A contractor who picks apples with robot arms needs a soft three-finger gripper for the arms' wrists. Pickers are scarce in the short season, and bruised fruit goes to juice at a fraction of the price. The arm finds the apple, brings the hand to it and twists it from its stem. The gripper must close round the fruit, hold it, report that it has it, and let go.

It works among twigs and wet leaves, so it must be slim, and it must survive one finger closing on a branch. Juice and leaf scraps will get on it. The crew wash it daily and must be able to clean it inside without exposing the electronics. Parts that touch fruit must suit food. There is no compressed air on the machine.

| Need | Target or limit |
|---|---|
| Fruit | apples of 60 to 95 mm, up to 0.3 kg |
| Force at any contact with the fruit | at most 11 N, faults included |
| Full closing stroke | at most 1.5 s |
| Supply | 24 V, 8 W |
| Supply cut | fruit stays held |
| Arm drives too far | reported before the fruit is pushed with more than 1 N |
| Length from the arm's face | at most 260 mm |
| Diameter | body 60 mm, connector and cable excepted; open hand 165 mm |
| Mass | at most 500 g |
| Arm's face | ISO 9409-1-31.5-4-M5 |
| Arm's cable | M8, eight pins: 24 V, RS-485, close input, held output |
| Weather | rain and daily washing |
| Duty | 300,000 picks in a season |
| Volume | 500 a year |
| Build cost | below 450 euros, tools paid off in two years |

**Design reasoning**

## What fruit and branches ask

The heaviest apple weighs 0.3 × 9.8 = 2.9 N. I assume a friction of 0.3 on wet skin. Three pads at 7.0 to 9.0 N, by the fruit's size and the rollers' friction, then hold at least 3 × 7.0 × 0.3 = 6.3 N, which leaves room for the arm's jerks and, as set, stays below the 11 N limit. Against the twist they hold about 3 × 7.8 × 0.3 × 30 mm = 0.21 N m on a 60 mm apple; what a stem asks is to be measured before release.

Three other cases count: one finger catches a branch and takes the whole drive, the arm pushes too far, and the supply fails with fruit in the hand.

From 60 to 95 mm fruit, a pad moves 17.5 mm outward. On a lever of about 98 mm that is some 10 degrees, so a finger needs only one pivot.

## One drive for three fingers

| Choice | Taken | Alternative, and why it loses |
|---|---|---|
| Drive | one gear motor and screw | three motors: two more at 90 g take the hand from about 430 to 610 g |
| Finger | one-piece lever, soft pad | tendon and knuckles: more joints to wash, for a swing that one pivot gives |
| Opening | driven by T-slots | return springs: they take from the grip and may not free a jammed finger |
| Grip setting | spring and two position readings | motor current alone: screw friction of 0.15 instead of 0.10 cuts the thrust by a quarter |
| Ramp | 30 degrees | 20 degrees: nearly 20 mm of cone travel instead of 12.5, which uses up the 1.5 s |

The screw pushes a cone forward. Its three tracks lift a roller on each finger's tail, and the fingers rock shut on pins in the collar. On the way back, T-slots draw the roller pins inward and open the hand.

## From screw to pad

The nut pushes the cone through a preloaded spring of 13 N/mm. It is fitted 4 mm short of its free length, so it starts at 52 N. The controller stops after another 1.2 mm, at 52 + 13 × 1.2 = 67.6 N.

- Each roller bears 67.6 / 3 / sin 30° = 45.1 N.
- It acts 18.9 mm from the pivot and the fruit's centre lies 98.4 mm ahead of it: 45.1 × 18.9 / 98.4 = 8.7 N at the pad.
- The rollers turn plain on their pins, which takes some of that. At a friction of 0.15 there, the drag at the rim is 0.15 × 1.5 / 3.5 = 0.064 of the load. Each roller then bears 67.6 / 3 / (sin 30° + 0.064 × cos 30°) = 40.6 N on a lever of 18.3 mm, and the pad gets 7.6 N. On a 95 mm apple the finger stands 8 degrees further open, which shortens the roller's lever from 18.9 to 17.4 mm: 7.6 × 17.4 / 18.9 = 7.0 N. That holds the heaviest apple more than twice over, so the setting stays at 1.2 mm.
- The M6 × 1 screw needs 67.6 N × 2.68 mm × tan 10° = 0.032 N m at a friction of 0.1. The motor is rated at 0.04 N m, and its thrust bearings at 300 N.
- At that friction, a current limit of 0.3 A holds a stall to about 90 N, allowing for seal drag; a slicker screw would push harder.

The screw's lead angle is 3.4 degrees, so it holds without power down to a friction of 0.052. The spring keeps pressing if the fruit settles. The encoder gives the nut's place and a Hall sensor the cone's. Their difference is the grip, and a cone that stops short of its bumper means fruit.

Three 4 mm rods keep the cone from turning. They stand in the bulkhead alone, so the front needs no matching holes.

## A finger that meets a branch

If one finger takes all 90 N, its roller bears 180 N and its root 180 × 18.9 = 3.4 N m. I choose PBT-GF30: it takes up hardly any water, so stiffness and bores hold in rain, where a glass-filled nylon would soften. The root is filled and keeled from below. Its stress is estimated at 112 MPa in this case, against a strength of 135 MPa.

The pad is a 1.1 mm leaf of TPE, 73.5 by 31.6 mm, whose wings stand free of the finger. Where the finger backs it, short of the tip, a strip of 44 by 12 mm makes it 3 mm thicker. Without the strip, the cone reaches its bumper on fruit below about 63 mm, and the hand can't report it. (63 − 60) / 2 = 1.5 mm would just mend that; I take as much again because the 63 rests on an estimated finger stiffness. The strip carries the fruit, and the wings bend only to fruit that lies askew. Whether the strip marks the skin is to be tested.

## A palm that reports an over-run

A palm on a sliding rod gives 3 mm in the open hand. Its spring rises from 0.3 to about 0.7 N (0.115 N/mm × 2.75 and 5.75 mm). A Hall probe reads a magnet in the rod, and the arm backs off. The palm's rim is hollow, because the finger shanks fold it when the hand shuts empty.

## Wet in front, dry behind

The finger slots cannot be closed without boots, which would trap juice. So I let the front get wet and drain through three holes. A bulkhead separates it from motor and board. Two O-rings of 1.5 mm cord lie in 1.2 mm of depth, a squeeze of 20 percent, and a lip seal runs on the spindle.

Both Hall sensors are sealed probes glued into the bulkhead, so no lead enters the wet room or crosses a moving joint. The ring-shaped board sits round the gearbox. The M8 connector enters the rear cap from the side, clear of the arm's face.

## Pieces and processes

At 500 a year, casting tools for the round metal pieces would not pay off in two years. Fingers, at 1,500 a year and curved both ways, call for a mould.

| Pieces | Material | Process, and what it asks |
|---|---|---|
| Fingers | PBT-GF30 | injection moulded; 1 to 2 degrees of draft, cored eye and rib, bores reamed |
| Pads, palm | TPE | moulded over finger and core; rims and lips to key them |
| Collar, nose, housing, rear cap, arm flange, guide, bulkhead | aluminium 6061-T6 | turned, then milled or drilled; anodised |
| Palm rod, palm core, spacers | aluminium 6061-T6 | turned; the rod also slotted |
| Cone | aluminium 7075-T6 | turned, tracks milled through; left bare, so wear, and corrosion under the bronze rollers, are to be tested |
| Nut | phosphor bronze | turned, tapped, two flats |
| Rollers | phosphor bronze | turned; bored 0.05 mm wider than their pins |
| Rod bush | PTFE, bronze-filled | turned; runs dry |
| Springs | stainless spring steel 301 | coiled |
| Board | FR4 | etched and placed |

Gear motor with screw, pins, seals, sensors and connector are bought.

## Putting together and opening

1. Bulkhead, rods, spacers, sensors, motor and cone make one unit. Three M3 screws pull it to the collar, with the nose clamped between.
2. Board, housing and rear cap follow from behind.
3. Each finger slides into its T-slot from the front and gets its pivot pin.
4. The guide goes in from the front and is locked by one set screw; the palm screws on.
5. The arm flange is bolted to the arm, takes the cap's hub and holds it with three set screws.

For washing or a new finger, the guide comes out forward and the dry room stays shut.

## Check against the brief

| Target | Verdict |
|---|---|
| 60 to 95 mm, 0.3 kg | tips open to 107 mm; at 60 mm the strips keep the cone off its bumper, and the grip is about 7.6 × 19.5 / 18.9 = 7.8 N a pad, partly lost to the palm's rim: to be tested. Report of a held fruit met on paper, down to 63 − 2 × 3 = 57 mm with the pads' strips; the finger's stiffness behind that figure is to be tested |
| 11 N | at most 8.7 N as set on a 67 mm apple; **missed in a stall**, nearly 12 N, and about three times that if one finger alone bears on a trapped fruit. A cut-off with its own sensors, apart from the controller, must stop the motor's closing at 1.5 mm of give: (52 + 13 × 1.5) × 8.7 / 67.6 = 9.2 N, and 9.2 × 19.5 / 18.9 = 9.5 N on a 60 mm apple, where the roller's lever is longer; the motor's run-on and the spring's tolerance are to be tested. The lone finger would need a spring for each finger, each watched by the cut-off, in a longer and dearer drive: does the buyer want that? |
| 1.5 s | met: (12.5 + 3) / 15 mm/s = 1.03 s |
| 24 V, 8 W | met at the motor's rated load: 24 × (0.26 + 0.03) = 7.0 W; 7.9 W at the 0.3 A limit, whose tolerance is to be tested |
| Held without power | met on paper; vibration to be tested |
| Over-run below 1 N | about 0.7 N up to some 79 mm fruit, if the arm stops within the palm's 3 mm: to be tested; **missed above**, where fruit meets the open fingers before the palm's travel ends: the palm must stand further forward; how far, still clear of gripped fruit, is to be worked out |
| 260 mm | met: 230 mm |
| 60 and 165 mm | met: 52 and 147 mm |
| 500 g | first estimate 385 g, sum of pieces about 430 g; to be weighed |
| Arm's face, cable | met: four M5 on 31.5 mm, M8 with eight pins; the circuits for close input and held output aren't in the model yet, and are to be drawn and tested |
| Rain, washing | to be tested |
| Food | fingers and pads are of food grades; the palm's TPE must be one too, and is to be chosen |
| 300,000 picks | to be tested, nut and rollers first |
| 450 euros | not costed; one motor, a bought motor-and-screw unit and no casting tools serve it. The sum, and the moulds' payback over 2 × 500 hands, must be worked out before release |

The finger's thinnest margin is when it is blocked while opening: the fillet at its eye is estimated at 128 MPa in tension, against 135. A screw friction of 0.09 uses that up: 0.3 A then pulls with 90 × tan 10° / tan 9.3° = 97 N, and the fillet bears 128 × 97 / 90 = 138 MPa. So opening must get a lower current limit; how low is to be worked out. That needs a test before release, and so does the branch case: 112 MPa in the root, 180 N on the roller, and 180 × cos 30° = 156 N sideways on the cone and its rods. A 683 bearing would fit as a roller, but its static rating is usually some 130 N. So the rollers are plain ones of phosphor bronze: they have no balls to dent, don't gall on the stainless pins as steel ones would, and bear 180 / (3 × 3) = 20 MPa there.

I have yet to put the cut-off, the limit for opening, the circuits for close input and held output, and the palm's new place into the model below. All of them hold up its release, as does the buyer's answer on the lone finger.

design.py (build123d, millimetres) builds the pieces and their assembly, and ends with product, the parts list, where each made piece names the folder of its shop programs. Its other words: bodies: what moves as one, the first standing still; joins: how the copies of a body hold; joints: a tree, each at 0 in the pose drawn; after: joints that move first; flexible: thin and springy; stops: copies that meet at the end of a range; loops: pins that close a linkage; couples: gears, screws, belts and cables; followers: pushed along until they touch; springs: their two ends; cables: drawn only; order: each copy with the way it comes from, and how far; show: about six seconds of the product at work; stands: false if it is held, hung or bolted down; mounted: what a wall, door or bench holds; comes_out: pulls right out; along: threaded on before the wire is fixed; prop: only held or worked on; bends: pressed aside as the other moves; yearly: how many are made in a year; spec: the ratings, loads, sizes and flows of such a product; drives: what moves each axis; tools: tool points with their payload. Part 1 of 2:

FILE: design.py
import functools
import math

from build123d import *


# Three-finger fruit gripper. A gear motor turns a lead screw, whose nut pushes a cone forward through the grip spring.
# The cone lifts a roller on each finger's tail, and the fingers rock shut about their pins in the collar; on the way back
# its T-slots draw the rollers' pins down, so that the fingers are driven open and held there.
# Lengths are stations along the axis, from the collar's face toward the arm. Round pieces have the axis as z and the
# top finger toward x; fingers and pads have the axis as x. A third number in a profile is a chamfer.
FINGERS = (0, 120, 240)
POSTS = (60, 180, 300)  # midway between the fingers
LEAD_IN, SLIP, PRESS = 0.3, 0.025, 0.025  # the last two on a radius
PIN_GRIP = 0.02  # holes for pressed pins are reamed so much under

# Finger
FINGER_ROWS = [  # station; radii of the underside, the top of the flange and the top of the rib's fillet
    (-138, 19.5, 21.2, 23.9), (-131, 23.1, 24.8, 27.7), (-119, 29.3, 31.0, 34.0), (-109, 34.0, 35.7, 38.6),
    (-100, 37.5, 39.2, 41.9), (-92, 39.6, 41.3, 43.9), (-86, 40.3, 42.0, 44.4), (-82, 39.4, 41.2, 43.7),
    (-78, 36.4, 38.3, 41.2), (-72.5, 32.0, 33.9, 36.8), (-64, 27.0, 28.7, 31.1), (-54, 22.9, 24.5, 26.7),
    (-43, 19.4, 21.0, 23.2), (-30.5, 15.9, 17.5, 19.5), (-18, 13.5, 14.8, 17.0), (-8, 12.0, 14.2, 16.4),
    (0, 10.4, 14.6, 16.4), (8, 9.0, 14.7, 16.4), (14, 8.5, 14.7, 16.4)]
UNDERSIDE, FLANGE, FILLET = 1, 2, 3
RIB_CREST = [(-131.3, 25.2), (-130, 29.8), (-128.3, 33.2), (-125.5, 36.2), (-118, 41), (-107, 46.5), (-95, 50.5), (-89, 51.2),
             (-83, 50.1), (-78.4, 47.4), (-74, 43.5), (-69.4, 38.8), (-62, 33.4), (-51, 28.2), (-39, 24), (-26, 20.1),
             (-13, 16.8), (-6, 15.4), (2, 14)]
RIB_FOOT, RIB_ROOT, RIB_DRAFT, RIB_STEP, RIB_BLEND = 4.3, 2.1, 2, 3, 0.4  # half widths at the foot and the top of the fillet
TIP_X, HEAD_HALF, SHANK_HALF, ROOT_HALF, TAIL_HALF = -131, 6.8, 7.3, 6.4, 4.6
HEAD_END, SHANK_START, SHANK_END, ROOT_START, ROOT_END, TAIL_START = -76, -66, -18, -13, 7.5, 10
FINGER_BASE, FINGER_DRAFT = 5, 1  # the level at which the half widths hold
ROOT_UNDER, SPINE_TOP, SPINE_END = 10.5, 16.8, 12  # the spine stiffens the tail behind the eye
ROOT_FILL, ROOT_GROOVE_END = [(-23, 14.8), (-15, 11.2), (-9, ROOT_UNDER)], -6  # where the rib runs out the arch is filled, but for a groove
KEEL_START, KEEL_END, KEEL_HALF, KEEL_DEPTH, KEEL_SLOPE = -8, 6, 5.8, 0.4, 20  # deepens the root ahead of the eye
GROOVE_START, GROOVE_END, GROOVE_W, GROOVE_DEPTH = -126, -63, 2.4, 2  # cores the rib's root and keys the pad
CORING_START, CORING_END, CORING_W, CORING_TOP = 5.5, 11, 2, 13  # cores eye and spine from below
PIVOT_X, PIVOT_R, PIVOT_D, PIVOT_L, EYE_BORE, EYE_R, EYE_HALF, EYE_FILLET = 5.5, 15.8, 2.5, 18, 2.55, 2.4, 4.9, 0.6
EYE_BLEND, EYE_BLEND_HALF, BLEND_SINK, NECK_FILLET = 1.8, 4, 0.01, 3  # fillets at the eye's foot, between the window's corners, and at the tail's neck
ROLLER_X, ROLLER_R, CHEEK_R, FORK_W = 26.5, 17.3, 2.9, 3.3
ROLLER_D, ROLLER_W, ROLLER_BORE, ROLLER_PIN_L, CHEEK_BORE = 7, 3, 3, 12, 3 - PIN_GRIP  # the rollers turn plain on their pins
TAIL_BACK = [(SPINE_END, SPINE_TOP), (16.5, 16.4), (22.4, 17.2)]
TAIL_BELLY = [(KEEL_END, ROOT_UNDER), (10, 11.5), (14, 12.2), (19.4, 12.2), (23, 13.8), (27.6, 14.5), (29.8, 16.7)]

# Pad
PAD_TIP, PAD_NOSE, PAD_HALF, PAD_WAIST, PAD_END, PAD_END_HALF, PAD_CORNER = -132, 17.5, 15.8, -72, -58.5, 10.4, 4
PAD_WALL, PATCH_HEIGHT = 1.1, 0.4
STRIP_START, STRIP_END, STRIP_W, STRIP_CORNER, STRIP_HEIGHT = -119, -75, 12, 4, 3  # on the patch: keeps the cone off its bumper on the smallest fruit
BEAD_HEIGHT, BEAD_CROWN = 2.7, 7.5  # the beads' top is arched about a line this far off the axis
BEAD_X, BEAD_PITCH, BEAD_COUNT, BEAD_W, BEAD_REACH, BEAD_ROOT_R = -106, 8.9, 4, 3, 14.2, 2
BEAD_FOOT, BEAD_EDGE = 1.4, 0.5
LAP_IN, LAP_OUT = 4.7, 7.5  # the rim that laps over the finger's flange
FRONT_HOOK = [(-123, LAP_IN, 0.7), (-124.4, 6.4, 2), (-128, 9.4, 1.3), (-126, 11.8, 1.3), (-121, LAP_OUT, 2.5)]
REAR_HOOK = [(-73.8, LAP_OUT, 1.7), (-72.8, 13.6, 1.2), (-70, 13.2, 1.2), (-70.8, LAP_IN, 0.7)]
PATCH = [(-120.5, 0), (-121.5, 4), (-125, 7.4), (-126.6, 9.2), (-125.4, 10.6), (-123, 9.4), (-119, 7), (-108, 6.5), (-92, 6.5),
         (-78, 6.5), (-72, 5), (-70, 0)]  # the raised patch with two horns on the fruit's side

# Collar, nose and housing
COLLAR_R, COLLAR_BORE, COLLAR_SPIGOT, FLARE_Z, FLARE_R = 19.5, 16, 21.6, 12, 3
NOSE_Z, NOSE_R, HOUSING_Z, HOUSING_R, HOUSING_END = 15, 22.6, 22, 26, 83.5
HOUSING_BORE, CAP_SEAT_Z, CAP_SEAT_R = 24.2, 81.5, 24.9
MOUTH_R, MOUTH_END, MOUTH_TAPER = 24.6, 43, 1.3  # wide enough for the bulkhead's seal to pass notch and drains untouched
SPIGOT_R, NOSE_SPIGOT = HOUSING_BORE - 2 * SLIP, MOUTH_R - 2 * SLIP
WEB_END, NOSE_END, NOSE_ROOM, NOSE_BORE, NOSE_WINDOW, NOSE_WINDOW_Z, LOBE_R, LOBE_FILLET = 24, 28, 23.3, 15, 22.6, 21.7, 3.3, 1.6
COLLAR_NECK, COLLAR_POCKETS, POCKET_FILLET = 15.2, [(18.4, 10.8), (23.2, 16)], 2.6  # radius and floor of the rooms for the cone
WINDOW_L, WINDOW_W, WINDOW_CORNER = 6.6, 10.4, 1.1  # the windows' corners are round
PIN_SEAT_W, PIN_SEAT_FLOOR, PIN_SEAT_Y, PIN_FACE_D = 3.5, 14.2, 8.5, 3  # the notches in which each pin ends
CHANNEL_W, CHANNEL_TOP, CHANNEL_Z, CHANNEL_CORNER = 11.6, 18, 8, 2.1
POST_R, POST_TAP, POST_DRILL = 19, 5.4, 6.3
SPACER_D, SPACER_SEAT, SPACER_NOSE, SPACER_TAIL = 6, 4.8, 1.7, 2.6  # pressed into the bulkhead, they find the nose's lugs
LOCK_ANGLE, LOCK_Z, LOCK_L, DIMPLE_D, DIMPLE_R = 180, 6.5, 4, 3.2, 14.5  # the screw that holds the guide
KEY_ANGLE, KEY_Z, KEY_D, KEY_L, NOTCH_W, NOTCH_END = 290, 25.7, 2, 4, 2.1, 27
LAMP_ANGLE, LAMP_Z, LAMP_D, LAMP_L, LAMP_HOLE = 90, 73.4, 1.5, 6, 1.55
DRAINS, DRAIN_Z, DRAIN_D = (180, 255, 330), 41.6, 2.5  # they reach below the wet room's floor
M3_CLEAR, M3_HEAD_SEAT, DRILL_POINT = 3.4, 6, 0.3  # a 118 degree point is 0.3 d long

# Guide and palm
GUIDE_Z, GUIDE_END, SLOT_W, SLOT_FLOOR, SLOT_CORNER, FACET, FACET_END = 1.2, 9.7, 14.8, 9.4, 1.6, 1.5, 10  # the slots pass over the shanks, so that the guide comes out forward
BUSH_Z, BUSH_END, BUSH_R, BUSH_STEP, BUSH_HOLE, BUSH_BORE, ROD_R = 0.8, 10.8, 8.75, 8, 3, 7, 6.94
ROD_Z, ROD_FLOOR, ROD_BORE, ROD_MOUTH, ROD_MOUTH_Z, PALM_TRAVEL = -24, -18, 5.3, 5.6, 7, 3
CROSS_ANGLE, CROSS_Z, CROSS_D, CROSS_L, CROSS_START = 48, 5, 2.5, 12, 15.7  # three pins key and stop the rod
PALM_SPRING_D, PALM_WIRE, PALM_COILS, PALM_FREE = 9.5, 0.6, 14, 23.5  # 0.3 N fitted, a fifth of a fruit's weight
WASHER_D, WASHER_BORE, WASHER_T = 10, 5.3, 1
PALM_Z, PALM_R, PALM_RIM_Z, PALM_BACK_R, PALM_DISH = -7, 14, -5.2, 13.2, 0.6  # palm and core have their zero at the rod's end
CORE_Z, CORE_R, CORE_STEP_Z, CORE_HUB, STUD_D, STUD_L, STUD_NECK, STUD_RELIEF = -4.6, 7.8, -2.6, 6.5, 4, 6, 3, 1.5
HOLLOW_R, SKIRT, HOLLOW_Z, HOLLOW_DRAFT = 9, 1, -5.5, 0.1  # the rim is hollow from behind, and folds under the closing fingers
SENSOR_D, SENSOR_L, SENSOR_R, HOME_ANGLE, HOME_MAGNET_D, HOME_MAGNET_T = 3, 10, 13.3, 200, 6, 3
PROBE_ANGLE, PROBE_Z, PROBE_L, PROBE_ROOM, PROBE_CLEAR = 70, 4.5, 48, 3.8, 3.6  # the palm's sensor reaches forward from the bulkhead
PALM_MAGNET_ANGLE, PALM_MAGNET_D, PALM_MAGNET_T, PALM_MAGNET_Z, PALM_MAGNET_FLOOR = 82, 3, 1, 3.5, 5.7

# Drive
CLOSE, OPEN, GIVE = -4, 8.5, 3
RAMP, TRACK_W, TEE_W, TEE_UNDER, TEE_OVER = 30, 9.4, 13, 0.4, 0.1  # each roller runs on a flat track, its pin in a T-slot with this play
CONE_Z, CONE_WALL_END, CONE_STEP_Z, CONE_END, CONE_R, CONE_STEP_R, CONE_POCKET = 15.2, 17.2, 30.5, 33, 22.8, 20.5, 7.35
CONE_FLANK, SCALLOP_R, SCALLOP_D = [(16.8, CONE_Z), (18.1, 20.3), (21.3, 26), (CONE_R, 29.4)], 21.4, 12  # the scallops clear the posts
NUT_Z, NUT_R, NUT_BODY, NUT_FLATS, NUT_FLANGE_Z, NUT_END, RING_WIRE = 13.5, 5, 5.3, 8.4, 32.5, 33.5, 0.8
NUT_POCKET_D, NUT_THREAD_Z = 6.3, 21.5  # the pocket holds food-grade grease (NSF H1)
NUT_MOUTH = 0.5  # the countersink keeps the nut off the end of the spindle's thread while the rear bumpers give
GRIP_D, GRIP_WIRE, GRIP_COILS, GRIP_FREE = 14.4, 1.8, 3.5, 19.3  # 13 N/mm: 52 N fitted, 92 N and 615 MPa on its stop; 5.8 to 11.8 N at each pad, by the rollers' friction
RODS, RODS_R, RODS_D, RODS_L = (44, 164, 284), 14, 4, 32  # they stand in the bulkhead alone
SCREW_D, LEAD, SCREW_Z, SCREW_NECK_Z = 6, 1, 15, 42.2  # M6 x 1, the gear motor's own spindle
BULKHEAD_Z, MOTOR_Z, BULKHEAD_END, POST_HEAD_Z, SHAFT_HOLE, SHAFT_SEAL_D, SHAFT_SEAL_W = 42.5, 45.5, 48.5, 47, 6.6, 10, 2
SEAL_CORD, SEAL_GROOVE_R, SEAL_GROOVE_W, BULKHEAD_SEAL_Z, CAP_SEAL_Z = 1.5, 23, 2, 45.75, 77.7
SEAL_WASHER_D, SEAL_WASHER_BORE, SEAL_WASHER_T, LEAD_D = 5.8, 3, 0.5, 1.2  # the washers lie under the heads of the screws that enter the dry room
MOTOR_D, GEAR_L, CAN_L, ENCODER_L, MOTOR_PCR, MOTOR_TAP, SPINDLE_DEPTH, M2_CLEAR, COUNTERSINK_D = 22, 20, 24, 1.5, 8.5, 4, 4, 2.2, 4.6

# Board, rear cap and arm flange
STANDOFF_R, STANDOFF_AF, STANDOFF_STUD, FRONT_STANDOFF, REAR_STANDOFF, STUD_MOUTH = 20.5, 5.5, 6, 15, 10, 3.5
BOARD_Z, BOARD_T, BOARD_R, BOARD_BORE, BOARD_HOLE = BULKHEAD_END + FRONT_STANDOFF, 1.6, 23.7, 11.6, 3.2
TIE_GAP = 0.4  # the cap seats on the housing alone, and the standoffs are tie rods
CAP_Z = BOARD_Z + BOARD_T + REAR_STANDOFF + TIE_GAP
MOTOR_ROOM, MOTOR_ROOM_END, CAP_RECESS, CAP_RECESS_END, CAP_HEAD_Z, LEAD_WAY_R, LEAD_WAY_W = 12.4, 91.4, 17.8, 78.8, 80, 19.5, 9
HUB_R, HUB_END, BOSS_W, BOSS_END, BOSS_FILLET, BOSS_RELIEF = 15, 92.5, 12, 95, 6.5, 15.5  # the connector's boss also keys the hub in the flange
INLET_ANGLE, INLET_Z, INLET_SEAT, INLET_THREAD, INLET_PITCH, INLET_AF, INLET_TAP, INLET_DRILL = 270, 89.5, 24, 8, 0.5, 10, 5.5, 6.7
HUB_SCREWS, HUB_SCREW_Z, HUB_SCREW_D, HUB_SCREW_L, HUB_DIMPLE_D, HUB_DIMPLE_R = (0, 90, 180), 88, 4, 5, 4.2, 13.6
FLANGE_R, FLANGE_Z, FLANGE_SEAT_Z, FLANGE_END, KEY_SLOT_R, GATE_W = 20, 83.8, 95.3, 98, 14.2, 26
FLANGE_PCD, FLANGE_HOLES, M5_CLEAR, M5_HEAD_SEAT, PILOT_D, PILOT_L = 31.5, (45, 135, 225, 315), 5.5, 10, 19.98, 2.5  # tool side of ISO 9409-1-31.5-4-M5
DOWEL_ANGLE, DOWEL_D, DOWEL_L, DOWEL_SEAT, DOWEL_DEPTH = 180, 5, 8, 3.3, 3.8
SUPPLY_AT, MOTOR_AT, HOME_AT, PALM_AT = (17, 284), (15.6, 62), (16.5, 158), (17, 38)  # the board's sockets: radius, angle
LED_R = 21.5
GH_PITCH, GH_DEEP, GH_HIGH, SH_PITCH, SH_DEEP, SH_HIGH, PLUG_OUT, PLUG_GRIP = 1.25, 4.2, 4.2, 1, 4.2, 2.9, 2.6, 0.04

APPLE_X, APPLE_R, STEM_TILT, STEM_LEAN, STEM_D, STEM_REACH = -92.9, 33.5, 36, 1, 3.2, 52.5
AXIS_HEIGHT = APPLE_R


def polar(r, angle):
    return r * math.cos(math.radians(angle)), r * math.sin(math.radians(angle))


def eased(points):
    """A profile with its chamfers worked in."""
    out = []
    for k, point in enumerate(points):
        if len(point) == 2:
            out.append(point)
            continue
        for other in (points[k - 1], points[k + 1]):
            share = point[2] / math.dist(point[:2], other[:2])
            out.append((point[0] + share * (other[0] - point[0]), point[1] + share * (other[1] - point[1])))
    return out


def half_section(*profiles):
    """The sketch to revolve: profiles of (radius, station), one after the other."""
    points = [point for profile in profiles for point in eased(profile)]
    with BuildSketch(Plane.XZ) as section:
        with BuildLine():
            Polyline(*[p for p, q in zip(points, points[1:] + points[:1]) if math.dist(p, q) > 1e-6], close=True)
        make_face()
    return section.sketch


def radial(angle, r, z):
    """A plane that looks outward at that angle and station; its x lies along the axis."""
    return Plane((*polar(r, angle), z), x_dir=(0, 0, 1), z_dir=(*polar(1, angle), 0))


def drilled(d, depth):
    """What a twist drill takes out below z = 0: depth is that of the full diameter."""
    with BuildPart() as hole:
        revolve(half_section([(0, 1), (d / 2, 1), (d / 2, -depth), (0, -depth - DRILL_POINT * d)]), Axis.Z)
    return hole.part


def spots(r, angles, z=0):
    return [Location((*polar(r, a), z), (0, 0, a)) for a in angles]


UP = (Align.CENTER, Align.CENTER, Align.MIN)
DOWN = (Align.CENTER, Align.CENTER, Align.MAX)


# ---------------------------------------------------------------- finger and pad
def column_of(column, rise=0):
    return [(row[0], row[column] + rise) for row in FINGER_ROWS]


@functools.cache
def fine_points(column):
    curve = Edge.make_spline([Vector(*point) for point in column_of(column)])
    return [tuple(curve.position_at(k / 900))[:2] for k in range(901)]


def radius_at(column, x):
    """The radius of one of the finger's surfaces at station x."""
    points = fine_points(column)
    a, b = next((a, b) for a, b in zip(points, points[1:]) if b[0] >= x)
    return a[1] + (b[1] - a[1]) * (x - a[0]) / (b[0] - a[0])


def spun(points, lift=0):
    """All that lies inside a smooth profile, turned about a line that is `lift` above the axis."""
    with BuildPart() as solid:
        with BuildSketch(Plane((0, 0, lift), (1, 0, 0), (0, 1, 0))):
            with BuildLine():
                curve = Spline(*[(x, r - lift) for x, r in points])
                Polyline(curve @ 1, (points[-1][0], 0), (points[0][0], 0), curve @ 0)
            make_face()
        revolve(axis=Axis((0, 0, lift), (1, 0, 0)))
    return solid.part


def sunk(depth):
    """The underside's profile along the pad, moved toward the fruit."""
    points, out = fine_points(UNDERSIDE), []
    for k in range(1, 560, 14):
        way = (Vector(points[k + 1]) - Vector(points[k - 1])).normalized()
        out.append((points[k][0] + depth * way.Y, points[k][1] - depth * way.X))
    return out


def rib_section(x):
    foot, root, high = math.sqrt(radius_at(FLANGE, x) ** 2 - RIB_FOOT ** 2), radius_at(FILLET, x), 11
    run, rise = RIB_FOOT - RIB_ROOT, root - foot
    toe, top = (RIB_FOOT + 0.2 * run, foot - 0.2 * rise), RIB_ROOT - high * math.tan(math.radians(RIB_DRAFT))
    with BuildSketch(Plane.YZ.offset(x)) as section:
        with BuildLine():
            for side in (1, -1):
                Line((side * toe[0], foot - 4), (side * toe[0], toe[1]))
                ThreePointArc((side * toe[0], toe[1]), (side * (RIB_FOOT - 0.5 * run), foot + 0.44 * rise), (side * RIB_ROOT, root))
                Line((side * RIB_ROOT, root), (side * top, root + high))
            Line((top, root + high), (-top, root + high))
            Line((toe[0], foot - 4), (-toe[0], foot - 4))
        make_face()
    return section.sketch.face()


def eye_blend():
    """The fillet from the root's arched back up to the eye; both its ends run into the finger."""
    level = radius_at(FLANGE, PIVOT_X - EYE_R - EYE_BLEND) + EYE_BLEND - BLEND_SINK
    reach = EYE_R + EYE_BLEND - BLEND_SINK
    rise = math.degrees(math.asin((level - PIVOT_R) / reach))
    with BuildPart() as blend:
        with BuildSketch(Plane.XZ):
            with BuildLine():
                arc = CenterArc((PIVOT_X - polar(reach, rise)[0], level), EYE_BLEND, 270, 90 - rise)
                Polyline(arc @ 1, (PIVOT_X, PIVOT_R), (PIVOT_X, CORING_TOP), ((arc @ 0).X, CORING_TOP), arc @ 0)
            make_face()
        revolve(axis=Axis.X)
        with BuildSketch(Plane.XY.offset(ROOT_UNDER)):
            Rectangle(2 * SPINE_END, 2 * EYE_BLEND_HALF)
        extrude(amount=10, taper=FINGER_DRAFT, mode=Mode.INTERSECT)
    return blend.part


@functools.cache
def finger_back():
    """The finger as its back is shaped, running on below the underside."""
    tail_end = ROLLER_X + CHEEK_R
    sections, crest, flange = [rib_section(x) for x in range(-135, 4, RIB_STEP)], spun(RIB_CREST), spun(column_of(FLANGE))
    with BuildPart() as rib:
        loft(sections)
        add(crest, mode=Mode.INTERSECT)
        fillet(rib.edges().filter_by(lambda e: e.length > 100 and abs((e @ 0.5).Y) < RIB_ROOT - 0.05), RIB_BLEND)
    with BuildPart() as eye:
        with BuildSketch(Plane.XZ):
            with BuildLine():
                crown = CenterArc((PIVOT_X, PIVOT_R), EYE_R, 35, 142)
                flank = Line(crown @ 1, crown @ 1 + 1.1 * (crown % 1))
                foot = JernArc(flank @ 1, flank % 1, EYE_FILLET, -80)
                Polyline(foot @ 1, ((foot @ 1).X - 1, CORING_TOP), (SPINE_END, CORING_TOP), (SPINE_END, SPINE_TOP), (PIVOT_X + EYE_R, SPINE_TOP), crown @ 0)
            make_face()
        extrude(amount=EYE_HALF + 1, both=True)
        with BuildSketch(Plane.XY.offset(ROOT_UNDER)):
            with Locations((PIVOT_X, 0)):
                Rectangle(2 * SPINE_END, 2 * EYE_HALF)
        extrude(amount=10, taper=FINGER_DRAFT, mode=Mode.INTERSECT)
    blend = eye_blend()
    with BuildPart() as back:
        add(flange)
        add(rib.part)
        add(eye.part)
        add(blend)
        with BuildSketch(Plane.XZ):  # tail
            with BuildLine():
                cheek = CenterArc((ROLLER_X, ROLLER_R), CHEEK_R, 0, 140)
                Polyline(cheek @ 0, (tail_end, 0), (TAIL_BACK[0][0], 0), *TAIL_BACK, cheek @ 1)
            make_face()
        extrude(amount=SHANK_HALF, both=True)
        with BuildSketch(Plane.XY.offset(FINGER_BASE)) as outline:
            with BuildLine():
                side = [(TIP_X + HEAD_HALF, HEAD_HALF), (HEAD_END, HEAD_HALF), (SHANK_START, SHANK_HALF), (SHANK_END, SHANK_HALF),
                        (ROOT_START, ROOT_HALF), (ROOT_END, ROOT_HALF), (TAIL_START, TAIL_HALF), (tail_end + 2, TAIL_HALF)]
                Polyline(*[(x, -y) for x, y in side], *side[::-1])
                ThreePointArc(side[0], (TIP_X, 0), (side[0][0], -HEAD_HALF))
            make_face()
            fillet(outline.vertices().filter_by_position(Axis.X, TAIL_START - 1, TAIL_START + 1), NECK_FILLET)
        extrude(amount=50, taper=FINGER_DRAFT, mode=Mode.INTERSECT)
        with BuildSketch(Plane.XY.offset(FINGER_BASE - 1)):  # fork for the roller
            with Locations((ROLLER_X + 1.3, 0)):
                Rectangle(10, FORK_W - 0.3)
        extrude(amount=20, taper=-FINGER_DRAFT, mode=Mode.SUBTRACT)
    return back.part


@functools.cache
def finger_hollow():
    """All that lies under the finger: arched along it, grooved under rib and spine, filled and keeled at the root."""
    arch, floor, start, end = spun(column_of(UNDERSIDE)), spun(column_of(UNDERSIDE, GROOVE_DEPTH)), FINGER_ROWS[0][0], TAIL_BELLY[-1][0] + 12
    with BuildPart() as groove:
        with BuildSketch(Plane.XY.offset(20)):
            SlotCenterPoint(((GROOVE_START + GROOVE_END) / 2, 0), (GROOVE_END, 0), GROOVE_W + 0.5)
        extrude(amount=25, taper=FINGER_DRAFT)
        add(floor, mode=Mode.INTERSECT)
    with BuildPart() as fill:
        with BuildSketch(Plane.XZ):
            with BuildLine():
                Polyline(*ROOT_FILL, (KEEL_END, ROOT_UNDER), (KEEL_END, SPINE_TOP), close=True)
            make_face()
        extrude(amount=SHANK_HALF + 1, both=True)
        with BuildSketch(Plane.XY.offset(ROOT_UNDER)):
            with Locations(((KEEL_START + KEEL_END) / 2, 0)):
                Rectangle(KEEL_END - KEEL_START, 2 * KEEL_HALF)
        extrude(amount=KEEL_DEPTH, dir=(0, 0, -1), taper=90 - KEEL_SLOPE)
        with BuildSketch(Plane.XY.offset(ROOT_UNDER - 1)):
            SlotCenterPoint((ROOT_FILL[0][0], 0), (ROOT_GROOVE_END, 0), CORING_W)
        extrude(amount=10, taper=FINGER_DRAFT, mode=Mode.SUBTRACT)
    with BuildPart() as hollow:
        with BuildSketch(Plane.XZ):
            with BuildLine():
                Polyline((start, ROOT_UNDER), *TAIL_BELLY, (end, TAIL_BELLY[-1][1]), (end, -45), (start, -45), close=True)
            make_face()
        extrude(amount=45, both=True)
        add(arch)
        add(groove.part)
        add(fill.part, mode=Mode.SUBTRACT)
        with BuildSketch(Plane.XY.offset(ROOT_UNDER - 1)):
            SlotCenterPoint(((CORING_START + CORING_END) / 2, 0), (CORING_END, 0), CORING_W)
        extrude(amount=CORING_TOP - ROOT_UNDER + 1, taper=2 * FINGER_DRAFT)
    return hollow.part


@functools.cache
def make_finger():
    back, hollow = finger_back(), finger_hollow()
    with BuildPart() as finger:
        add(back)
        add(hollow, mode=Mode.SUBTRACT)
        with BuildSketch(Plane.XZ):
            with Locations((PIVOT_X, PIVOT_R)):
                Circle(EYE_BORE / 2)
            with Locations((ROLLER_X, ROLLER_R)):
                Circle(CHEEK_BORE / 2)
        extrude(amount=SHANK_HALF, both=True, mode=Mode.SUBTRACT)
    return finger.part


def bead_outline():
    """Rim, hooks and beads of one wing, seen from outside."""
    corners = list(FRONT_HOOK)
    for k in range(BEAD_COUNT):
        x, tip = BEAD_X + k * BEAD_PITCH, BEAD_W / 2 - 0.1
        corners += [(x - BEAD_W / 2, LAP_OUT, BEAD_ROOT_R), (x - BEAD_W / 2, BEAD_REACH, tip), (x + BEAD_W / 2, BEAD_REACH, tip),
                    (x + BEAD_W / 2, LAP_OUT, BEAD_ROOT_R)]
    corners += REAR_HOOK
    with BuildSketch() as outline:
        Polygon(*[corner[:2] for corner in corners[::-1]], align=None)
        for x, y, r in corners:
            fillet(outline.vertices().sort_by_distance((x, y, 0))[0], r)
    return outline.sketch.face()


@functools.cache
def pad_beads():
    """Both wings' beads, with a sloping foot and an eased edge, running on below the wing."""
    edges = bead_outline().outer_wire().order_edges()
    runs = [[(edge.position_at(k / n), edge.tangent_at(k / n)) for k in range(n + 1)] for edge in edges for n in [4 + int(edge.length / 2)]]
    turn = 1 if sum(a.cross(b).Z for run in runs for (a, _), (b, _) in zip(run, run[1:])) > 0 else -1

    def ring(out, share, extra=0, level=None):
        """The outline moved outward, at a share of the beads' height."""
        def raised(spot, way):
            x, y = spot.X + turn * out * way.Y, spot.Y - turn * out * way.X
            r = radius_at(UNDERSIDE, x)
            wing, top = math.sqrt(r * r - y * y), BEAD_CROWN + math.sqrt((r + BEAD_HEIGHT - BEAD_CROWN) ** 2 - y * y)
            return Vector(x, y, level or wing + share * (top - wing) + extra)
        return Wire([Edge.make_spline([raised(*place) for place in run[:-1] + after[:1]], parameters=list(range(len(run))))
                     for run, after in zip(runs, runs[1:] + runs[:1])])

    rings = [ring(BEAD_FOOT, 0, level=12), ring(BEAD_FOOT, 0, -0.15), ring(0.1, 0.5), ring(0, 1, -0.35), ring(-BEAD_EDGE, 1, 0.12),
             ring(-BEAD_EDGE, 1, level=50)]
    crown = spun(column_of(UNDERSIDE, BEAD_HEIGHT), BEAD_CROWN)
    with BuildPart() as beads:
        add(Solid.make_loft(rings, ruled=True))
        add(crown, mode=Mode.INTERSECT)
        mirror(about=Plane.XZ)
    return beads.part


@functools.cache
def pad_leaf():
    """The pad as its face is shaped, running on outward."""
    face, patch_top = spun(sunk(PAD_WALL)), spun(sunk(PAD_WALL + PATCH_HEIGHT))
    strip_top = spun(sunk(PAD_WALL + PATCH_HEIGHT + STRIP_HEIGHT))
    with BuildPart() as hollow:
        add(face)
        with BuildSketch(Plane.XY.offset(10)):
            with BuildLine():
                Spline(*PATCH, *[(x, -y) for x, y in PATCH[-2:0:-1]], periodic=True)
            make_face()
        extrude(amount=40, dir=(0, 0, 1), mode=Mode.SUBTRACT)
        add(patch_top)
        with BuildSketch(Plane.XY.offset(10)):
            with Locations(((STRIP_START + STRIP_END) / 2, 0)):
                RectangleRounded(STRIP_END - STRIP_START, STRIP_W, STRIP_CORNER)
        extrude(amount=40, dir=(0, 0, 1), mode=Mode.SUBTRACT)
        add(strip_top)
    with BuildPart() as leaf:
        with BuildSketch(Plane.XY.offset(13)) as outline:
            with BuildLine():
                side = [(PAD_TIP + PAD_NOSE, PAD_HALF), (PAD_WAIST, PAD_HALF), (PAD_END, PAD_END_HALF)]
                Polyline(*[(x, -y) for x, y in side], *side[::-1])
                EllipticalCenterArc((side[0][0], 0), PAD_NOSE, PAD_HALF, start_angle=90, arc_size=180)
            make_face()
            fillet(outline.vertices().group_by(Axis.X)[1], 3 * PAD_CORNER)
            fillet(outline.vertices().group_by(Axis.X)[-1], PAD_CORNER)
        extrude(amount=40, dir=(0, 0, 1))
        add(hollow.part, mode=Mode.SUBTRACT)
    return leaf.part


@functools.cache
def make_pad():
    wings, beads, finger, leaf = finger_hollow(), pad_beads(), finger_back(), pad_leaf()
    with BuildPart() as pad:
        add(beads)
        add(finger, mode=Mode.SUBTRACT)
        add(wings)
        add(leaf, mode=Mode.INTERSECT)
    return pad.part


# ---------------------------------------------------------------- collar, nose and housing
FLARE_END = FLARE_Z + math.sqrt(FLARE_R ** 2 - (COLLAR_R + FLARE_R - COLLAR_SPIGOT) ** 2)
COLLAR_FRONT = [(COLLAR_BORE + 1, 0), (COLLAR_R, 0, 0.9), (COLLAR_R, FLARE_Z)]
COLLAR_BACK = [(COLLAR_SPIGOT, FLARE_END), (COLLAR_SPIGOT, HOUSING_Z, 0.4), (COLLAR_NECK, HOUSING_Z)]
COLLAR_INSIDE = [(COLLAR_NECK, HOUSING_Z), (COLLAR_NECK, GUIDE_END), (COLLAR_BORE, GUIDE_END), (COLLAR_BORE, 0, LEAD_IN), (COLLAR_BORE + 1, 0)]


def lobed(r, corner):
    """A round room that leaves a lobe standing at each post."""
    with BuildSketch() as room:
        Circle(r)
        with PolarLocations(POST_R + 3, len(POSTS), POSTS[0]):
            SlotCenterToCenter(6, 2 * LOBE_R, mode=Mode.SUBTRACT)
        fillet([v for v in room.vertices() if math.hypot(v.X, v.Y) > r - 0.1 and abs(v.Y) > 0.1], corner)
    return room.sketch


def make_collar():
    with BuildPart() as collar:
        with BuildSketch(Plane.XZ):
            with BuildLine():
                Polyline(*eased(COLLAR_FRONT))
                RadiusArc(COLLAR_FRONT[-1], COLLAR_BACK[0], FLARE_R)
                Polyline(*eased(COLLAR_BACK))
                Polyline(*eased(COLLAR_INSIDE))
            make_face()
        revolve(axis=Axis.Z)
        for r, floor in COLLAR_POCKETS:
            extrude(Pos(0, 0, floor) * lobed(r, POCKET_FILLET), HOUSING_Z, mode=Mode.SUBTRACT)
        with BuildSketch(Plane.XY.offset(CHANNEL_Z)):  # room for the tails
            with PolarLocations(CHANNEL_TOP - 4, len(FINGERS)):
                RectangleRounded(8, CHANNEL_W, CHANNEL_CORNER)
        extrude(amount=HOUSING_Z, mode=Mode.SUBTRACT)
        for angle in FINGERS:
            with BuildSketch(radial(angle, COLLAR_BORE - 2, PIVOT_X)):  # window for the finger's eye
                RectangleRounded(WINDOW_L, WINDOW_W, WINDOW_CORNER)
            extrude(amount=8, mode=Mode.SUBTRACT)
            with BuildSketch(radial(angle, PIN_SEAT_FLOOR, PIVOT_X)):  # notches at both ends of the finger's pin
                with Locations((0, PIN_SEAT_Y + 5), (0, -PIN_SEAT_Y - 5)):
                    SlotOverall(10, PIN_SEAT_W, rotation=90)
            extrude(amount=8, mode=Mode.SUBTRACT)
            with Locations(Rot(0, 0, angle) * Pos(PIVOT_R, 0, PIVOT_X) * Rot(90, 0, 0)):  # the pin's hole, spot-faced at both ends
                Cylinder((PIVOT_D - PIN_GRIP) / 2, 2 * COLLAR_R, mode=Mode.SUBTRACT)
                with Locations((0, 0, PIN_SEAT_Y + 1), (0, 0, -PIN_SEAT_Y - 1)):
                    Cylinder(PIN_FACE_D / 2, 2, mode=Mode.SUBTRACT)
        with Locations(radial(LOCK_ANGLE, COLLAR_BORE - 1, LOCK_Z)):
            Cylinder(1.5, 8, align=UP, mode=Mode.SUBTRACT)
        with Locations(*spots(POST_R, POSTS, HOUSING_Z)):  # M3
            Cylinder(1.5, POST_TAP, align=DOWN, mode=Mode.SUBTRACT)
            add(drilled(2.5, POST_DRILL), mode=Mode.SUBTRACT)
    return collar.part


NOSE_OUTSIDE = [(NOSE_R, NOSE_Z), (HOUSING_R, HOUSING_Z), (NOSE_SPIGOT, HOUSING_Z), (NOSE_SPIGOT, NOSE_END, 0.5), (NOSE_ROOM, NOSE_END)]
NOSE_INSIDE = [(NOSE_ROOM, WEB_END), (NOSE_BORE, WEB_END), (NOSE_BORE, HOUSING_Z), (COLLAR_SPIGOT + 2 * SLIP, HOUSING_Z),
               (COLLAR_SPIGOT + 2 * SLIP, NOSE_Z, LEAD_IN), (NOSE_R, NOSE_Z)]


def make_nose():
    with BuildPart() as nose:
        revolve(half_section(NOSE_OUTSIDE, NOSE_INSIDE), Axis.Z)
        extrude(Pos(0, 0, NOSE_WINDOW_Z) * lobed(NOSE_WINDOW, LOBE_FILLET), NOSE_END, mode=Mode.SUBTRACT)
        with Locations(*spots(POST_R, POSTS, WEB_END)):
            Cylinder(SPACER_SEAT / 2, 6, mode=Mode.SUBTRACT)
        with Locations(radial(KEY_ANGLE, NOSE_WINDOW - 1, KEY_Z)):
            Cylinder((KEY_D - PIN_GRIP) / 2, 6, align=UP, mode=Mode.SUBTRACT)
    return nose.part


HOUSING_OUTSIDE = [(HOUSING_BORE, HOUSING_Z), (HOUSING_R, HOUSING_Z), (HOUSING_R, HOUSING_END, 0.4), (CAP_SEAT_R, HOUSING_END)]
HOUSING_INSIDE = [(CAP_SEAT_R, CAP_SEAT_Z), (HOUSING_BORE + 0.3, CAP_SEAT_Z), (HOUSING_BORE, CAP_SEAT_Z - 0.8), (HOUSING_BORE, MOUTH_END + MOUTH_TAPER)]
HOUSING_MOUTH = [(HOUSING_BORE, MOUTH_END + MOUTH_TAPER), (MOUTH_R, MOUTH_END), (MOUTH_R, HOUSING_Z + LEAD_IN), (MOUTH_R + LEAD_IN, HOUSING_Z)]


def make_housing():
    with BuildPart() as housing:
        revolve(half_section(eased(HOUSING_OUTSIDE)[1:], HOUSING_INSIDE, HOUSING_MOUTH), Axis.Z)
        with BuildSketch(radial(KEY_ANGLE, HOUSING_BORE - 1, HOUSING_Z)):  # notch for the key pin
            SlotOverall(2 * (NOTCH_END - HOUSING_Z), NOTCH_W)
        extrude(amount=4, mode=Mode.SUBTRACT)
        for angle, z, d in [(LAMP_ANGLE, LAMP_Z, LAMP_HOLE), *[(a, DRAIN_Z, DRAIN_D) for a in DRAINS]]:
            with Locations(radial(angle, HOUSING_BORE - 1, z)):
                Cylinder(d / 2, 4, align=UP, mode=Mode.SUBTRACT)
    return housing.part


def seal_groove(z):
    return [(SPIGOT_R, z - SEAL_GROOVE_W / 2), (SEAL_GROOVE_R, z - SEAL_GROOVE_W / 2), (SEAL_GROOVE_R, z + SEAL_GROOVE_W / 2),
            (SPIGOT_R, z + SEAL_GROOVE_W / 2)]


CAP_FRONT = [(CAP_RECESS, CAP_Z), (SPIGOT_R, CAP_Z, LEAD_IN), (SPIGOT_R, CAP_SEAT_Z)]
CAP_R = CAP_SEAT_R - 2 * SLIP
CAP_BACK = [(CAP_R, CAP_SEAT_Z), (CAP_R, BOSS_END), (BOSS_RELIEF, BOSS_END), (BOSS_RELIEF, HUB_END), (0, HUB_END)]
CAP_INSIDE = [(0, MOTOR_ROOM_END), (MOTOR_ROOM, MOTOR_ROOM_END), (MOTOR_ROOM, CAP_RECESS_END, 0.5), (CAP_RECESS, CAP_RECESS_END)]


def hub_outline():
    """The cap's hub with the connector's boss."""
    with BuildSketch() as outline:
        Circle(HUB_R - SLIP)
        with Locations((0, -INLET_SEAT / 2)):
            Rectangle(BOSS_W, INLET_SEAT)
        fillet(outline.vertices().filter_by(lambda v: abs(abs(v.X) - BOSS_W / 2) < 0.01 and v.Y > -HUB_R), BOSS_FILLET)
    return outline.sketch


def make_rear_cap():
    with BuildPart() as cap:
        revolve(half_section(eased(CAP_FRONT)[:-1], seal_groove(CAP_SEAL_Z), CAP_FRONT[-1:], CAP_BACK, CAP_INSIDE), Axis.Z)
        with BuildSketch(Plane.XY.offset(HOUSING_END)):
            Circle(HOUSING_R)
            add(hub_outline(), mode=Mode.SUBTRACT)
        extrude(amount=BOSS_END - HOUSING_END, mode=Mode.SUBTRACT)
        with Locations((BOSS_W, 0, HUB_END), (-BOSS_W, 0, HUB_END)):  # flanks of the key
            Box(BOSS_W, 2 * HOUSING_R, BOSS_END - HUB_END, align=UP, mode=Mode.SUBTRACT)
        with BuildSketch(Plane.XY.offset(CAP_Z)):  # way for the leads of connector and motor
            with Locations(polar(LEAD_WAY_R / 2, INLET_ANGLE)):
                SlotOverall(LEAD_WAY_R, LEAD_WAY_W, rotation=INLET_ANGLE)
        extrude(amount=MOTOR_ROOM_END - CAP_Z, mode=Mode.SUBTRACT)
        with Locations(*spots(STANDOFF_R, FINGERS, CAP_HEAD_Z)):
            Cylinder(M3_CLEAR / 2, 10, mode=Mode.SUBTRACT)
            Cylinder(M3_HEAD_SEAT / 2, 10, align=UP, mode=Mode.SUBTRACT)
        with Locations(radial(INLET_ANGLE, INLET_SEAT, INLET_Z)):  # M8 x 0.5
            Cylinder(INLET_THREAD / 2, INLET_TAP, align=DOWN, mode=Mode.SUBTRACT)
            add(drilled(INLET_THREAD - INLET_PITCH, INLET_DRILL), mode=Mode.SUBTRACT)
        with Locations(*[radial(a, HUB_DIMPLE_R + DRILL_POINT * HUB_DIMPLE_D, HUB_SCREW_Z) for a in HUB_SCREWS]):
            add(drilled(HUB_DIMPLE_D, 0), mode=Mode.SUBTRACT)
    return cap.part


FLANGE_OUTSIDE = [(HUB_R + 1, FLANGE_Z), (FLANGE_R, FLANGE_Z, LEAD_IN), (FLANGE_R, FLANGE_END, 1), (PILOT_D / 2, FLANGE_END),
                  (PILOT_D / 2, FLANGE_END + PILOT_L, 0.5), (0, FLANGE_END + PILOT_L)]
FLANGE_INSIDE = [(0, HUB_END), (HUB_R, HUB_END), (HUB_R, FLANGE_Z, 0.5), FLANGE_OUTSIDE[0]]
KEY_SLOT_W, GATE_R = BOSS_W + 4 * SLIP, polar(FLANGE_PCD / 2, FLANGE_HOLES[0])[1]


def make_arm_flange():
    """Screwed to the arm first; the cap's hub then goes into it, and three set screws hold it."""
    with BuildPart() as flange:
        revolve(half_section(FLANGE_OUTSIDE, FLANGE_INSIDE), Axis.Z)
        with Locations(*spots(FLANGE_PCD / 2, FLANGE_HOLES, FLANGE_SEAT_Z)):
            Cylinder(M5_CLEAR / 2, 10, mode=Mode.SUBTRACT)
            Cylinder(M5_HEAD_SEAT / 2, 20, align=DOWN, mode=Mode.SUBTRACT)
        with Locations(radial(INLET_ANGLE, GATE_R, (FLANGE_Z + HUB_END) / 2 - 1)):  # gap for the connector's boss
            Box(HUB_END - FLANGE_Z + 2, GATE_W, FLANGE_R, align=UP, mode=Mode.SUBTRACT)
        with BuildSketch(Plane.XY.offset(FLANGE_Z)):  # slot that keys it
            SlotCenterPoint(polar(FLANGE_R, INLET_ANGLE), polar(KEY_SLOT_R, INLET_ANGLE), KEY_SLOT_W)
        extrude(amount=FLANGE_SEAT_Z - FLANGE_Z, mode=Mode.SUBTRACT)
        with Locations(*spots(FLANGE_PCD / 2, [DOWEL_ANGLE], FLANGE_END)):
            add(drilled(DOWEL_D - PIN_GRIP, DOWEL_DEPTH), mode=Mode.SUBTRACT)
        with Locations(*[radial(a, HUB_R - 1, HUB_SCREW_Z) for a in HUB_SCREWS]):  # M4
            Cylinder(HUB_SCREW_D / 2, 8, align=UP, mode=Mode.SUBTRACT)
    return flange.part


# ---------------------------------------------------------------- guide and palm
GUIDE_OUTSIDE = [(BUSH_R, GUIDE_Z), (COLLAR_BORE - SLIP, GUIDE_Z, 0.5), (COLLAR_BORE - SLIP, GUIDE_END, LEAD_IN), (BUSH_R, GUIDE_END, LEAD_IN), (BUSH_R, GUIDE_Z)]
CROSS_PINS, PROBE_FLOOR = [CROSS_ANGLE + a for a in FINGERS], PROBE_Z - 0.8


def make_guide():
    with BuildPart() as guide:
        revolve(half_section(GUIDE_OUTSIDE), Axis.Z)
        with BuildSketch():  # slots for the fingers
            with PolarLocations(SLOT_FLOOR + 5, len(FINGERS)):
                RectangleRounded(10, SLOT_W, SLOT_CORNER)
        extrude(amount=GUIDE_END + 1, mode=Mode.SUBTRACT)
        for place in [Rot(0, 0, angle) * Pos(FACET_END, side * SLOT_W / 2, GUIDE_Z) for angle in FINGERS for side in (1, -1)]:  # facets beside each finger
            with Locations(place):
                Cone(FACET, 0, FACET, align=UP, mode=Mode.SUBTRACT)
            with BuildSketch(Plane(place * Plane.YZ.location)):
                Polygon((-FACET, 0), (FACET, 0), (0, FACET), align=None)
            extrude(amount=8, mode=Mode.SUBTRACT)
        with Locations(*spots(SENSOR_R, [PROBE_ANGLE], GUIDE_END)):
            Cylinder(PROBE_ROOM / 2, GUIDE_END - PROBE_FLOOR, align=DOWN, mode=Mode.SUBTRACT)
            Cone(0, PROBE_ROOM / 2 + LEAD_IN, PROBE_ROOM / 2 + LEAD_IN, align=DOWN, mode=Mode.SUBTRACT)
        with Locations(*[radial(a, 0, CROSS_Z) for a in CROSS_PINS]):
            Cylinder((CROSS_D - PIN_GRIP) / 2, 20, align=UP, mode=Mode.SUBTRACT)
        with Locations(radial(LOCK_ANGLE, DIMPLE_R + DRILL_POINT * DIMPLE_D, LOCK_Z)):
            add(drilled(DIMPLE_D, 0), mode=Mode.SUBTRACT)
    return guide.part


BUSH_PROFILE = [(BUSH_BORE + 0.6, BUSH_Z), (BUSH_R + PRESS, BUSH_Z, LEAD_IN), (BUSH_R + PRESS, GUIDE_END), (BUSH_STEP, GUIDE_END), (BUSH_STEP, BUSH_END),
                (BUSH_BORE, BUSH_END), (BUSH_BORE, BUSH_Z + 0.6)]


def make_rod_bush():
    with BuildPart() as bush:
        revolve(half_section(BUSH_PROFILE), Axis.Z)
        with Locations(*[radial(a, 0, CROSS_Z) for a in FINGERS]):
            Cylinder(BUSH_HOLE / 2, 20, align=UP, mode=Mode.SUBTRACT)
    return bush.part


ROD_PROFILE = [(STUD_D / 2, ROD_Z), (ROD_R, ROD_Z, LEAD_IN), (ROD_R, BUSH_END, LEAD_IN), (ROD_MOUTH, BUSH_END), (ROD_MOUTH, ROD_MOUTH_Z + LEAD_IN),
               (ROD_BORE, ROD_MOUTH_Z), (ROD_BORE, ROD_FLOOR), (STUD_D / 2, ROD_FLOOR)]
ROD_SLOT_W, ROD_MAGNET_ANGLE = CROSS_D + 0.2, PALM_MAGNET_ANGLE - CROSS_ANGLE


def make_palm_rod():
    with BuildPart() as rod:
        revolve(half_section(ROD_PROFILE), Axis.Z)
        with BuildSketch(*[radial(a, 0, CROSS_Z - PALM_TRAVEL / 2) for a in FINGERS]):
            SlotOverall(PALM_TRAVEL + CROSS_D, ROD_SLOT_W)
        extrude(amount=2 * ROD_R, mode=Mode.SUBTRACT)
        with Locations(radial(ROD_MAGNET_ANGLE, PALM_MAGNET_FLOOR, PALM_MAGNET_Z)):
            Cylinder(PALM_MAGNET_D / 2 + SLIP, 3, align=UP, mode=Mode.SUBTRACT)
    return rod.part


CORE_STUD = [(0, STUD_L), (STUD_D / 2, STUD_L, 0.5), (STUD_D / 2, STUD_RELIEF)]
CORE_DISC = [(STUD_D / 2, 0), (CORE_HUB, 0), (CORE_HUB, CORE_STEP_Z), (CORE_R, CORE_STEP_Z, LEAD_IN), (CORE_R, CORE_Z)]


def make_palm_core():
    with BuildPart() as core:
        revolve(half_section(CORE_STUD, [(STUD_NECK / 2, STUD_RELIEF), (STUD_NECK / 2, 0)], eased(CORE_DISC)[1:], [(0, CORE_Z)]), Axis.Z)
    return core.part


def palm_shape():
    """The palm, skin and core in one: a shallow dish with a round rim."""
    with BuildPart() as palm:
        with BuildSketch(Plane.XZ):
            with BuildLine():
                rim = PALM_RIM_Z - PALM_Z
                dish = TangentArc((0, PALM_Z + PALM_DISH), (PALM_R - rim, PALM_Z), tangent=(1, 0))
                RadiusArc(dish @ 1, (PALM_R, PALM_RIM_Z), -rim)
                Line((PALM_R, PALM_RIM_Z), (PALM_BACK_R, -1))
                lip = RadiusArc((PALM_BACK_R, -1), (PALM_BACK_R - 0.7, 0), -1.2)
                outer, inner = PALM_BACK_R - SKIRT - HOLLOW_DRAFT, HOLLOW_R + HOLLOW_DRAFT
                Polyline(lip @ 1, *eased([(PALM_BACK_R - SKIRT, 0), (outer, HOLLOW_Z, 0.5), (inner, HOLLOW_Z, 0.5), (HOLLOW_R, 0)]), (0, 0), dish @ 0)
            make_face()
        revolve(axis=Axis.Z)
    return palm.part


def make_palm():
    with BuildPart() as skin:
        add(palm_shape())
        add(make_palm_core(), mode=Mode.SUBTRACT)
    return skin.part


# ---------------------------------------------------------------- drive
TRACK = Plane((ROLLER_R, 0, ROLLER_X), x_dir=(0, 1, 0), z_dir=(math.cos(math.radians(RAMP)), 0, -math.sin(math.radians(RAMP)))).offset(-ROLLER_D / 2)
TEE_FLOOR, TEE_H = (ROLLER_D - ROLLER_BORE) / 2 - TEE_UNDER, TEE_UNDER + ROLLER_BORE + TEE_OVER
CONE_OUTSIDE = [(NUT_FLATS / 2 - 0.2, CONE_Z), *CONE_FLANK, (CONE_R, CONE_STEP_Z), (CONE_STEP_R, CONE_STEP_Z), (CONE_STEP_R, CONE_END)]
CONE_INSIDE = [(CONE_POCKET + 1, CONE_END), (CONE_POCKET, CONE_END, LEAD_IN), (CONE_POCKET, CONE_WALL_END), (NUT_FLATS / 2 - 0.2, CONE_WALL_END)]
NUT_PLAY, RODS_PLAY = 0.05, 0.05

def double_d(play=0):
    with BuildSketch() as shape:
        Circle(NUT_R + play)
        Rectangle(3 * NUT_R, NUT_FLATS + 2 * play, mode=Mode.INTERSECT)
        fillet(shape.vertices().filter_by(lambda v: abs(v.Y) > 1), 1.1 + play)
    return shape.sketch


def make_cone():
    with BuildPart() as cone:
        revolve(half_section(CONE_OUTSIDE, CONE_INSIDE), Axis.Z)
        extrude(double_d(NUT_PLAY), CONE_END, mode=Mode.SUBTRACT)
        for angle in FINGERS:  # tracks and T-slots, open at both ends
            with Locations(Rot(0, 0, angle) * TRACK.location):
                Box(TRACK_W, 4 * CONE_R, CONE_R, align=UP, mode=Mode.SUBTRACT)
                with Locations((0, 0, TEE_FLOOR)):
                    Box(TEE_W, 4 * CONE_R, TEE_H, align=UP, mode=Mode.SUBTRACT)
        for r, angles, d in ((SCALLOP_R, POSTS, SCALLOP_D), (RODS_R, RODS, RODS_D + 2 * RODS_PLAY), (SENSOR_R, [PROBE_ANGLE], PROBE_CLEAR)):
            with Locations(*spots(r, angles, CONE_Z)):
                Cylinder(d / 2, CONE_END - CONE_Z, align=UP, mode=Mode.SUBTRACT)
        with Locations(*spots(SENSOR_R, [HOME_ANGLE], CONE_END)):
            Cylinder(HOME_MAGNET_D / 2 + SLIP, HOME_MAGNET_T, align=DOWN, mode=Mode.SUBTRACT)
    return cone.part


RING_GROOVE_R, RING_GROOVE_W, NUT_FLATS_END = NUT_R - RING_WIRE / 2, 0.9, CONE_WALL_END + GIVE
NUT_OUTSIDE = [(NUT_POCKET_D / 2, NUT_Z), (NUT_BODY, NUT_Z, 0.7), (NUT_BODY, NUT_FLANGE_Z), (GRIP_D / 2, NUT_FLANGE_Z), (GRIP_D / 2, NUT_END), (SCREW_D / 2 + NUT_MOUTH, NUT_END)]
NUT_INSIDE = [(SCREW_D / 2, NUT_END - NUT_MOUTH), (SCREW_D / 2, NUT_THREAD_Z), (NUT_POCKET_D / 2, NUT_THREAD_Z)]


def make_nut():
    with BuildPart() as nut:
        revolve(half_section(NUT_OUTSIDE, NUT_INSIDE), Axis.Z)
        with BuildSketch(Plane.XY.offset(CONE_Z - RING_WIRE)):  # groove for the snap ring
            Circle(NUT_R + 1)
            Circle(RING_GROOVE_R, mode=Mode.SUBTRACT)
        extrude(amount=RING_GROOVE_W, mode=Mode.SUBTRACT)
        with BuildSketch(Plane.XY.offset(NUT_Z)):  # flats, which key it to the cone
            Circle(NUT_R + 1)
            add(double_d(), mode=Mode.SUBTRACT)
        extrude(amount=NUT_FLATS_END - NUT_Z, mode=Mode.SUBTRACT)
    return nut.part


BULKHEAD_FRONT = [(SHAFT_HOLE / 2, BULKHEAD_Z + SHAFT_SEAL_W), (SHAFT_SEAL_D / 2, BULKHEAD_Z + SHAFT_SEAL_W), (SHAFT_SEAL_D / 2, BULKHEAD_Z, LEAD_IN),
                  (SPIGOT_R, BULKHEAD_Z, LEAD_IN), (SPIGOT_R, BULKHEAD_END)]
BULKHEAD_BACK = [(SPIGOT_R, BULKHEAD_Z), (SPIGOT_R, BULKHEAD_END, 0.4), (MOTOR_D / 2 + SLIP, BULKHEAD_END, LEAD_IN), (MOTOR_D / 2 + SLIP, MOTOR_Z), (SHAFT_HOLE / 2, MOTOR_Z)]
SPACER_FLOOR = BULKHEAD_Z + SPACER_TAIL + 0.4


def make_bulkhead():
    with BuildPart() as bulkhead:
        revolve(half_section(eased(BULKHEAD_FRONT)[:-1], seal_groove(BULKHEAD_SEAL_Z), eased(BULKHEAD_BACK)[1:]), Axis.Z)
        for r, angles, d in ((POST_R, POSTS, M3_CLEAR), (STANDOFF_R, FINGERS, 3), (MOTOR_PCR, POSTS, M2_CLEAR), (RODS_R, RODS, RODS_D - PIN_GRIP),
                             (SENSOR_R, (HOME_ANGLE, PROBE_ANGLE), SENSOR_D + 2 * SLIP)):
            with Locations(*spots(r, angles, BULKHEAD_Z)):
                Cylinder(d / 2, BULKHEAD_END - BULKHEAD_Z, align=UP, mode=Mode.SUBTRACT)
        with Locations(*spots(POST_R, POSTS, SPACER_FLOOR)):
            Cylinder(SPACER_SEAT / 2, 5, align=DOWN, mode=Mode.SUBTRACT)
        with Locations(*spots(POST_R, POSTS, POST_HEAD_Z)):
            Cylinder(M3_HEAD_SEAT / 2, 5, align=UP, mode=Mode.SUBTRACT)
        with Locations(*spots(MOTOR_PCR, POSTS, BULKHEAD_Z)):
            Cone(COUNTERSINK_D / 2, 0, COUNTERSINK_D / 2, align=UP, mode=Mode.SUBTRACT)
        with Locations(*spots(STANDOFF_R, FINGERS, BULKHEAD_END)):
            Cone(0, STUD_MOUTH / 2, STUD_MOUTH / 2, align=DOWN, mode=Mode.SUBTRACT)
    return bulkhead.part


SPACER_FRONT = [(M3_CLEAR / 2, WEB_END - SPACER_NOSE), (SPACER_SEAT / 2 - SLIP, WEB_END - SPACER_NOSE, LEAD_IN), (SPACER_SEAT / 2 - SLIP, WEB_END), (SPACER_D / 2, WEB_END)]
SPACER_BACK = [(SPACER_D / 2, BULKHEAD_Z), (SPACER_SEAT / 2 + PIN_GRIP, BULKHEAD_Z), (SPACER_SEAT / 2 + PIN_GRIP, BULKHEAD_Z + SPACER_TAIL, LEAD_IN),
               (M3_CLEAR / 2, BULKHEAD_Z + SPACER_TAIL)]


def make_spacer():
    with BuildPart() as spacer:
        revolve(half_section(SPACER_FRONT, SPACER_BACK), Axis.Z)
    return spacer.part


def make_board():
    with BuildPart() as board:
        with BuildSketch():
            Circle(BOARD_R)
            Circle(BOARD_BORE, mode=Mode.SUBTRACT)
            with PolarLocations(STANDOFF_R, len(FINGERS)):
                Circle(BOARD_HOLE / 2, mode=Mode.SUBTRACT)
        extrude(amount=BOARD_T)
    return board.part


def sleeve(outer, inner, length):
    with BuildPart() as part:
        Cylinder(outer / 2, length, align=UP)
        Cylinder(inner / 2, length, align=UP, mode=Mode.SUBTRACT)
    return part.part


GRIP_FITTED, PALM_FITTED = NUT_FLANGE_Z - CONE_WALL_END, CROSS_Z - CROSS_D / 2 - WASHER_T - ROD_FLOOR


def make_grip_spring():
    return sleeve(GRIP_D, GRIP_D - 2 * GRIP_WIRE, GRIP_FITTED)


def make_palm_spring():
    return sleeve(PALM_SPRING_D, PALM_SPRING_D - 2 * PALM_WIRE, PALM_FITTED)


def make_roller():
    return sleeve(ROLLER_D, ROLLER_BORE + 2 * SLIP, ROLLER_W)


# ---------------------------------------------------------------- bought parts
def with_socket(profile, top, key):
    with BuildPart() as screw:
        revolve(half_section(profile), Axis.Z)
        with BuildSketch(Plane.XY.offset(top)):
            RegularPolygon(key / 2, 6, major_radius=False)
        extrude(amount=-0.55 * key, mode=Mode.SUBTRACT)
    return screw.part


def make_cap_screw(length):
    return with_socket([(0, -length), (1.5, -length, 0.36), (1.5, 0), (2.75, 0), (2.75, 3, 0.24), (0, 3)], 3, 2.5)


def make_set_screw(d, length):
    return with_socket([(0, -length), (d / 2, -length, 0.12 * d), (d / 2, 0), (0, 0)], 0, d / 2)


def make_motor_screw():
    return with_socket([(0, -6), (1, -6, 0.2), (1, -1.24), (2.24, 0), (0, 0)], 0, 1.3)


def make_flange_screw():
    return with_socket([(0, -8), (2.5, -8, 0.6), (2.5, 0), (4.75, 0), (4.75, 0.4), (4.3, 1.1), (1.9, 2.75), (0, 2.75)], 2.75, 3)


def make_pin(d, length):
    with BuildPart() as pin:
        Cylinder(d / 2, length, align=UP)
        chamfer(pin.edges().filter_by(GeomType.CIRCLE), min(d, length) / 10)
    return pin.part


def make_o_ring(bore, cord):
    with BuildPart() as ring:
        Torus((bore + cord) / 2, cord / 2)
    return ring.part


def make_snap_ring():
    with BuildPart() as ring:
        Torus(NUT_R, RING_WIRE / 2)
        with Locations((0, NUT_R, 0)):
            Box(2, 2, 2, mode=Mode.SUBTRACT)
    return ring.part
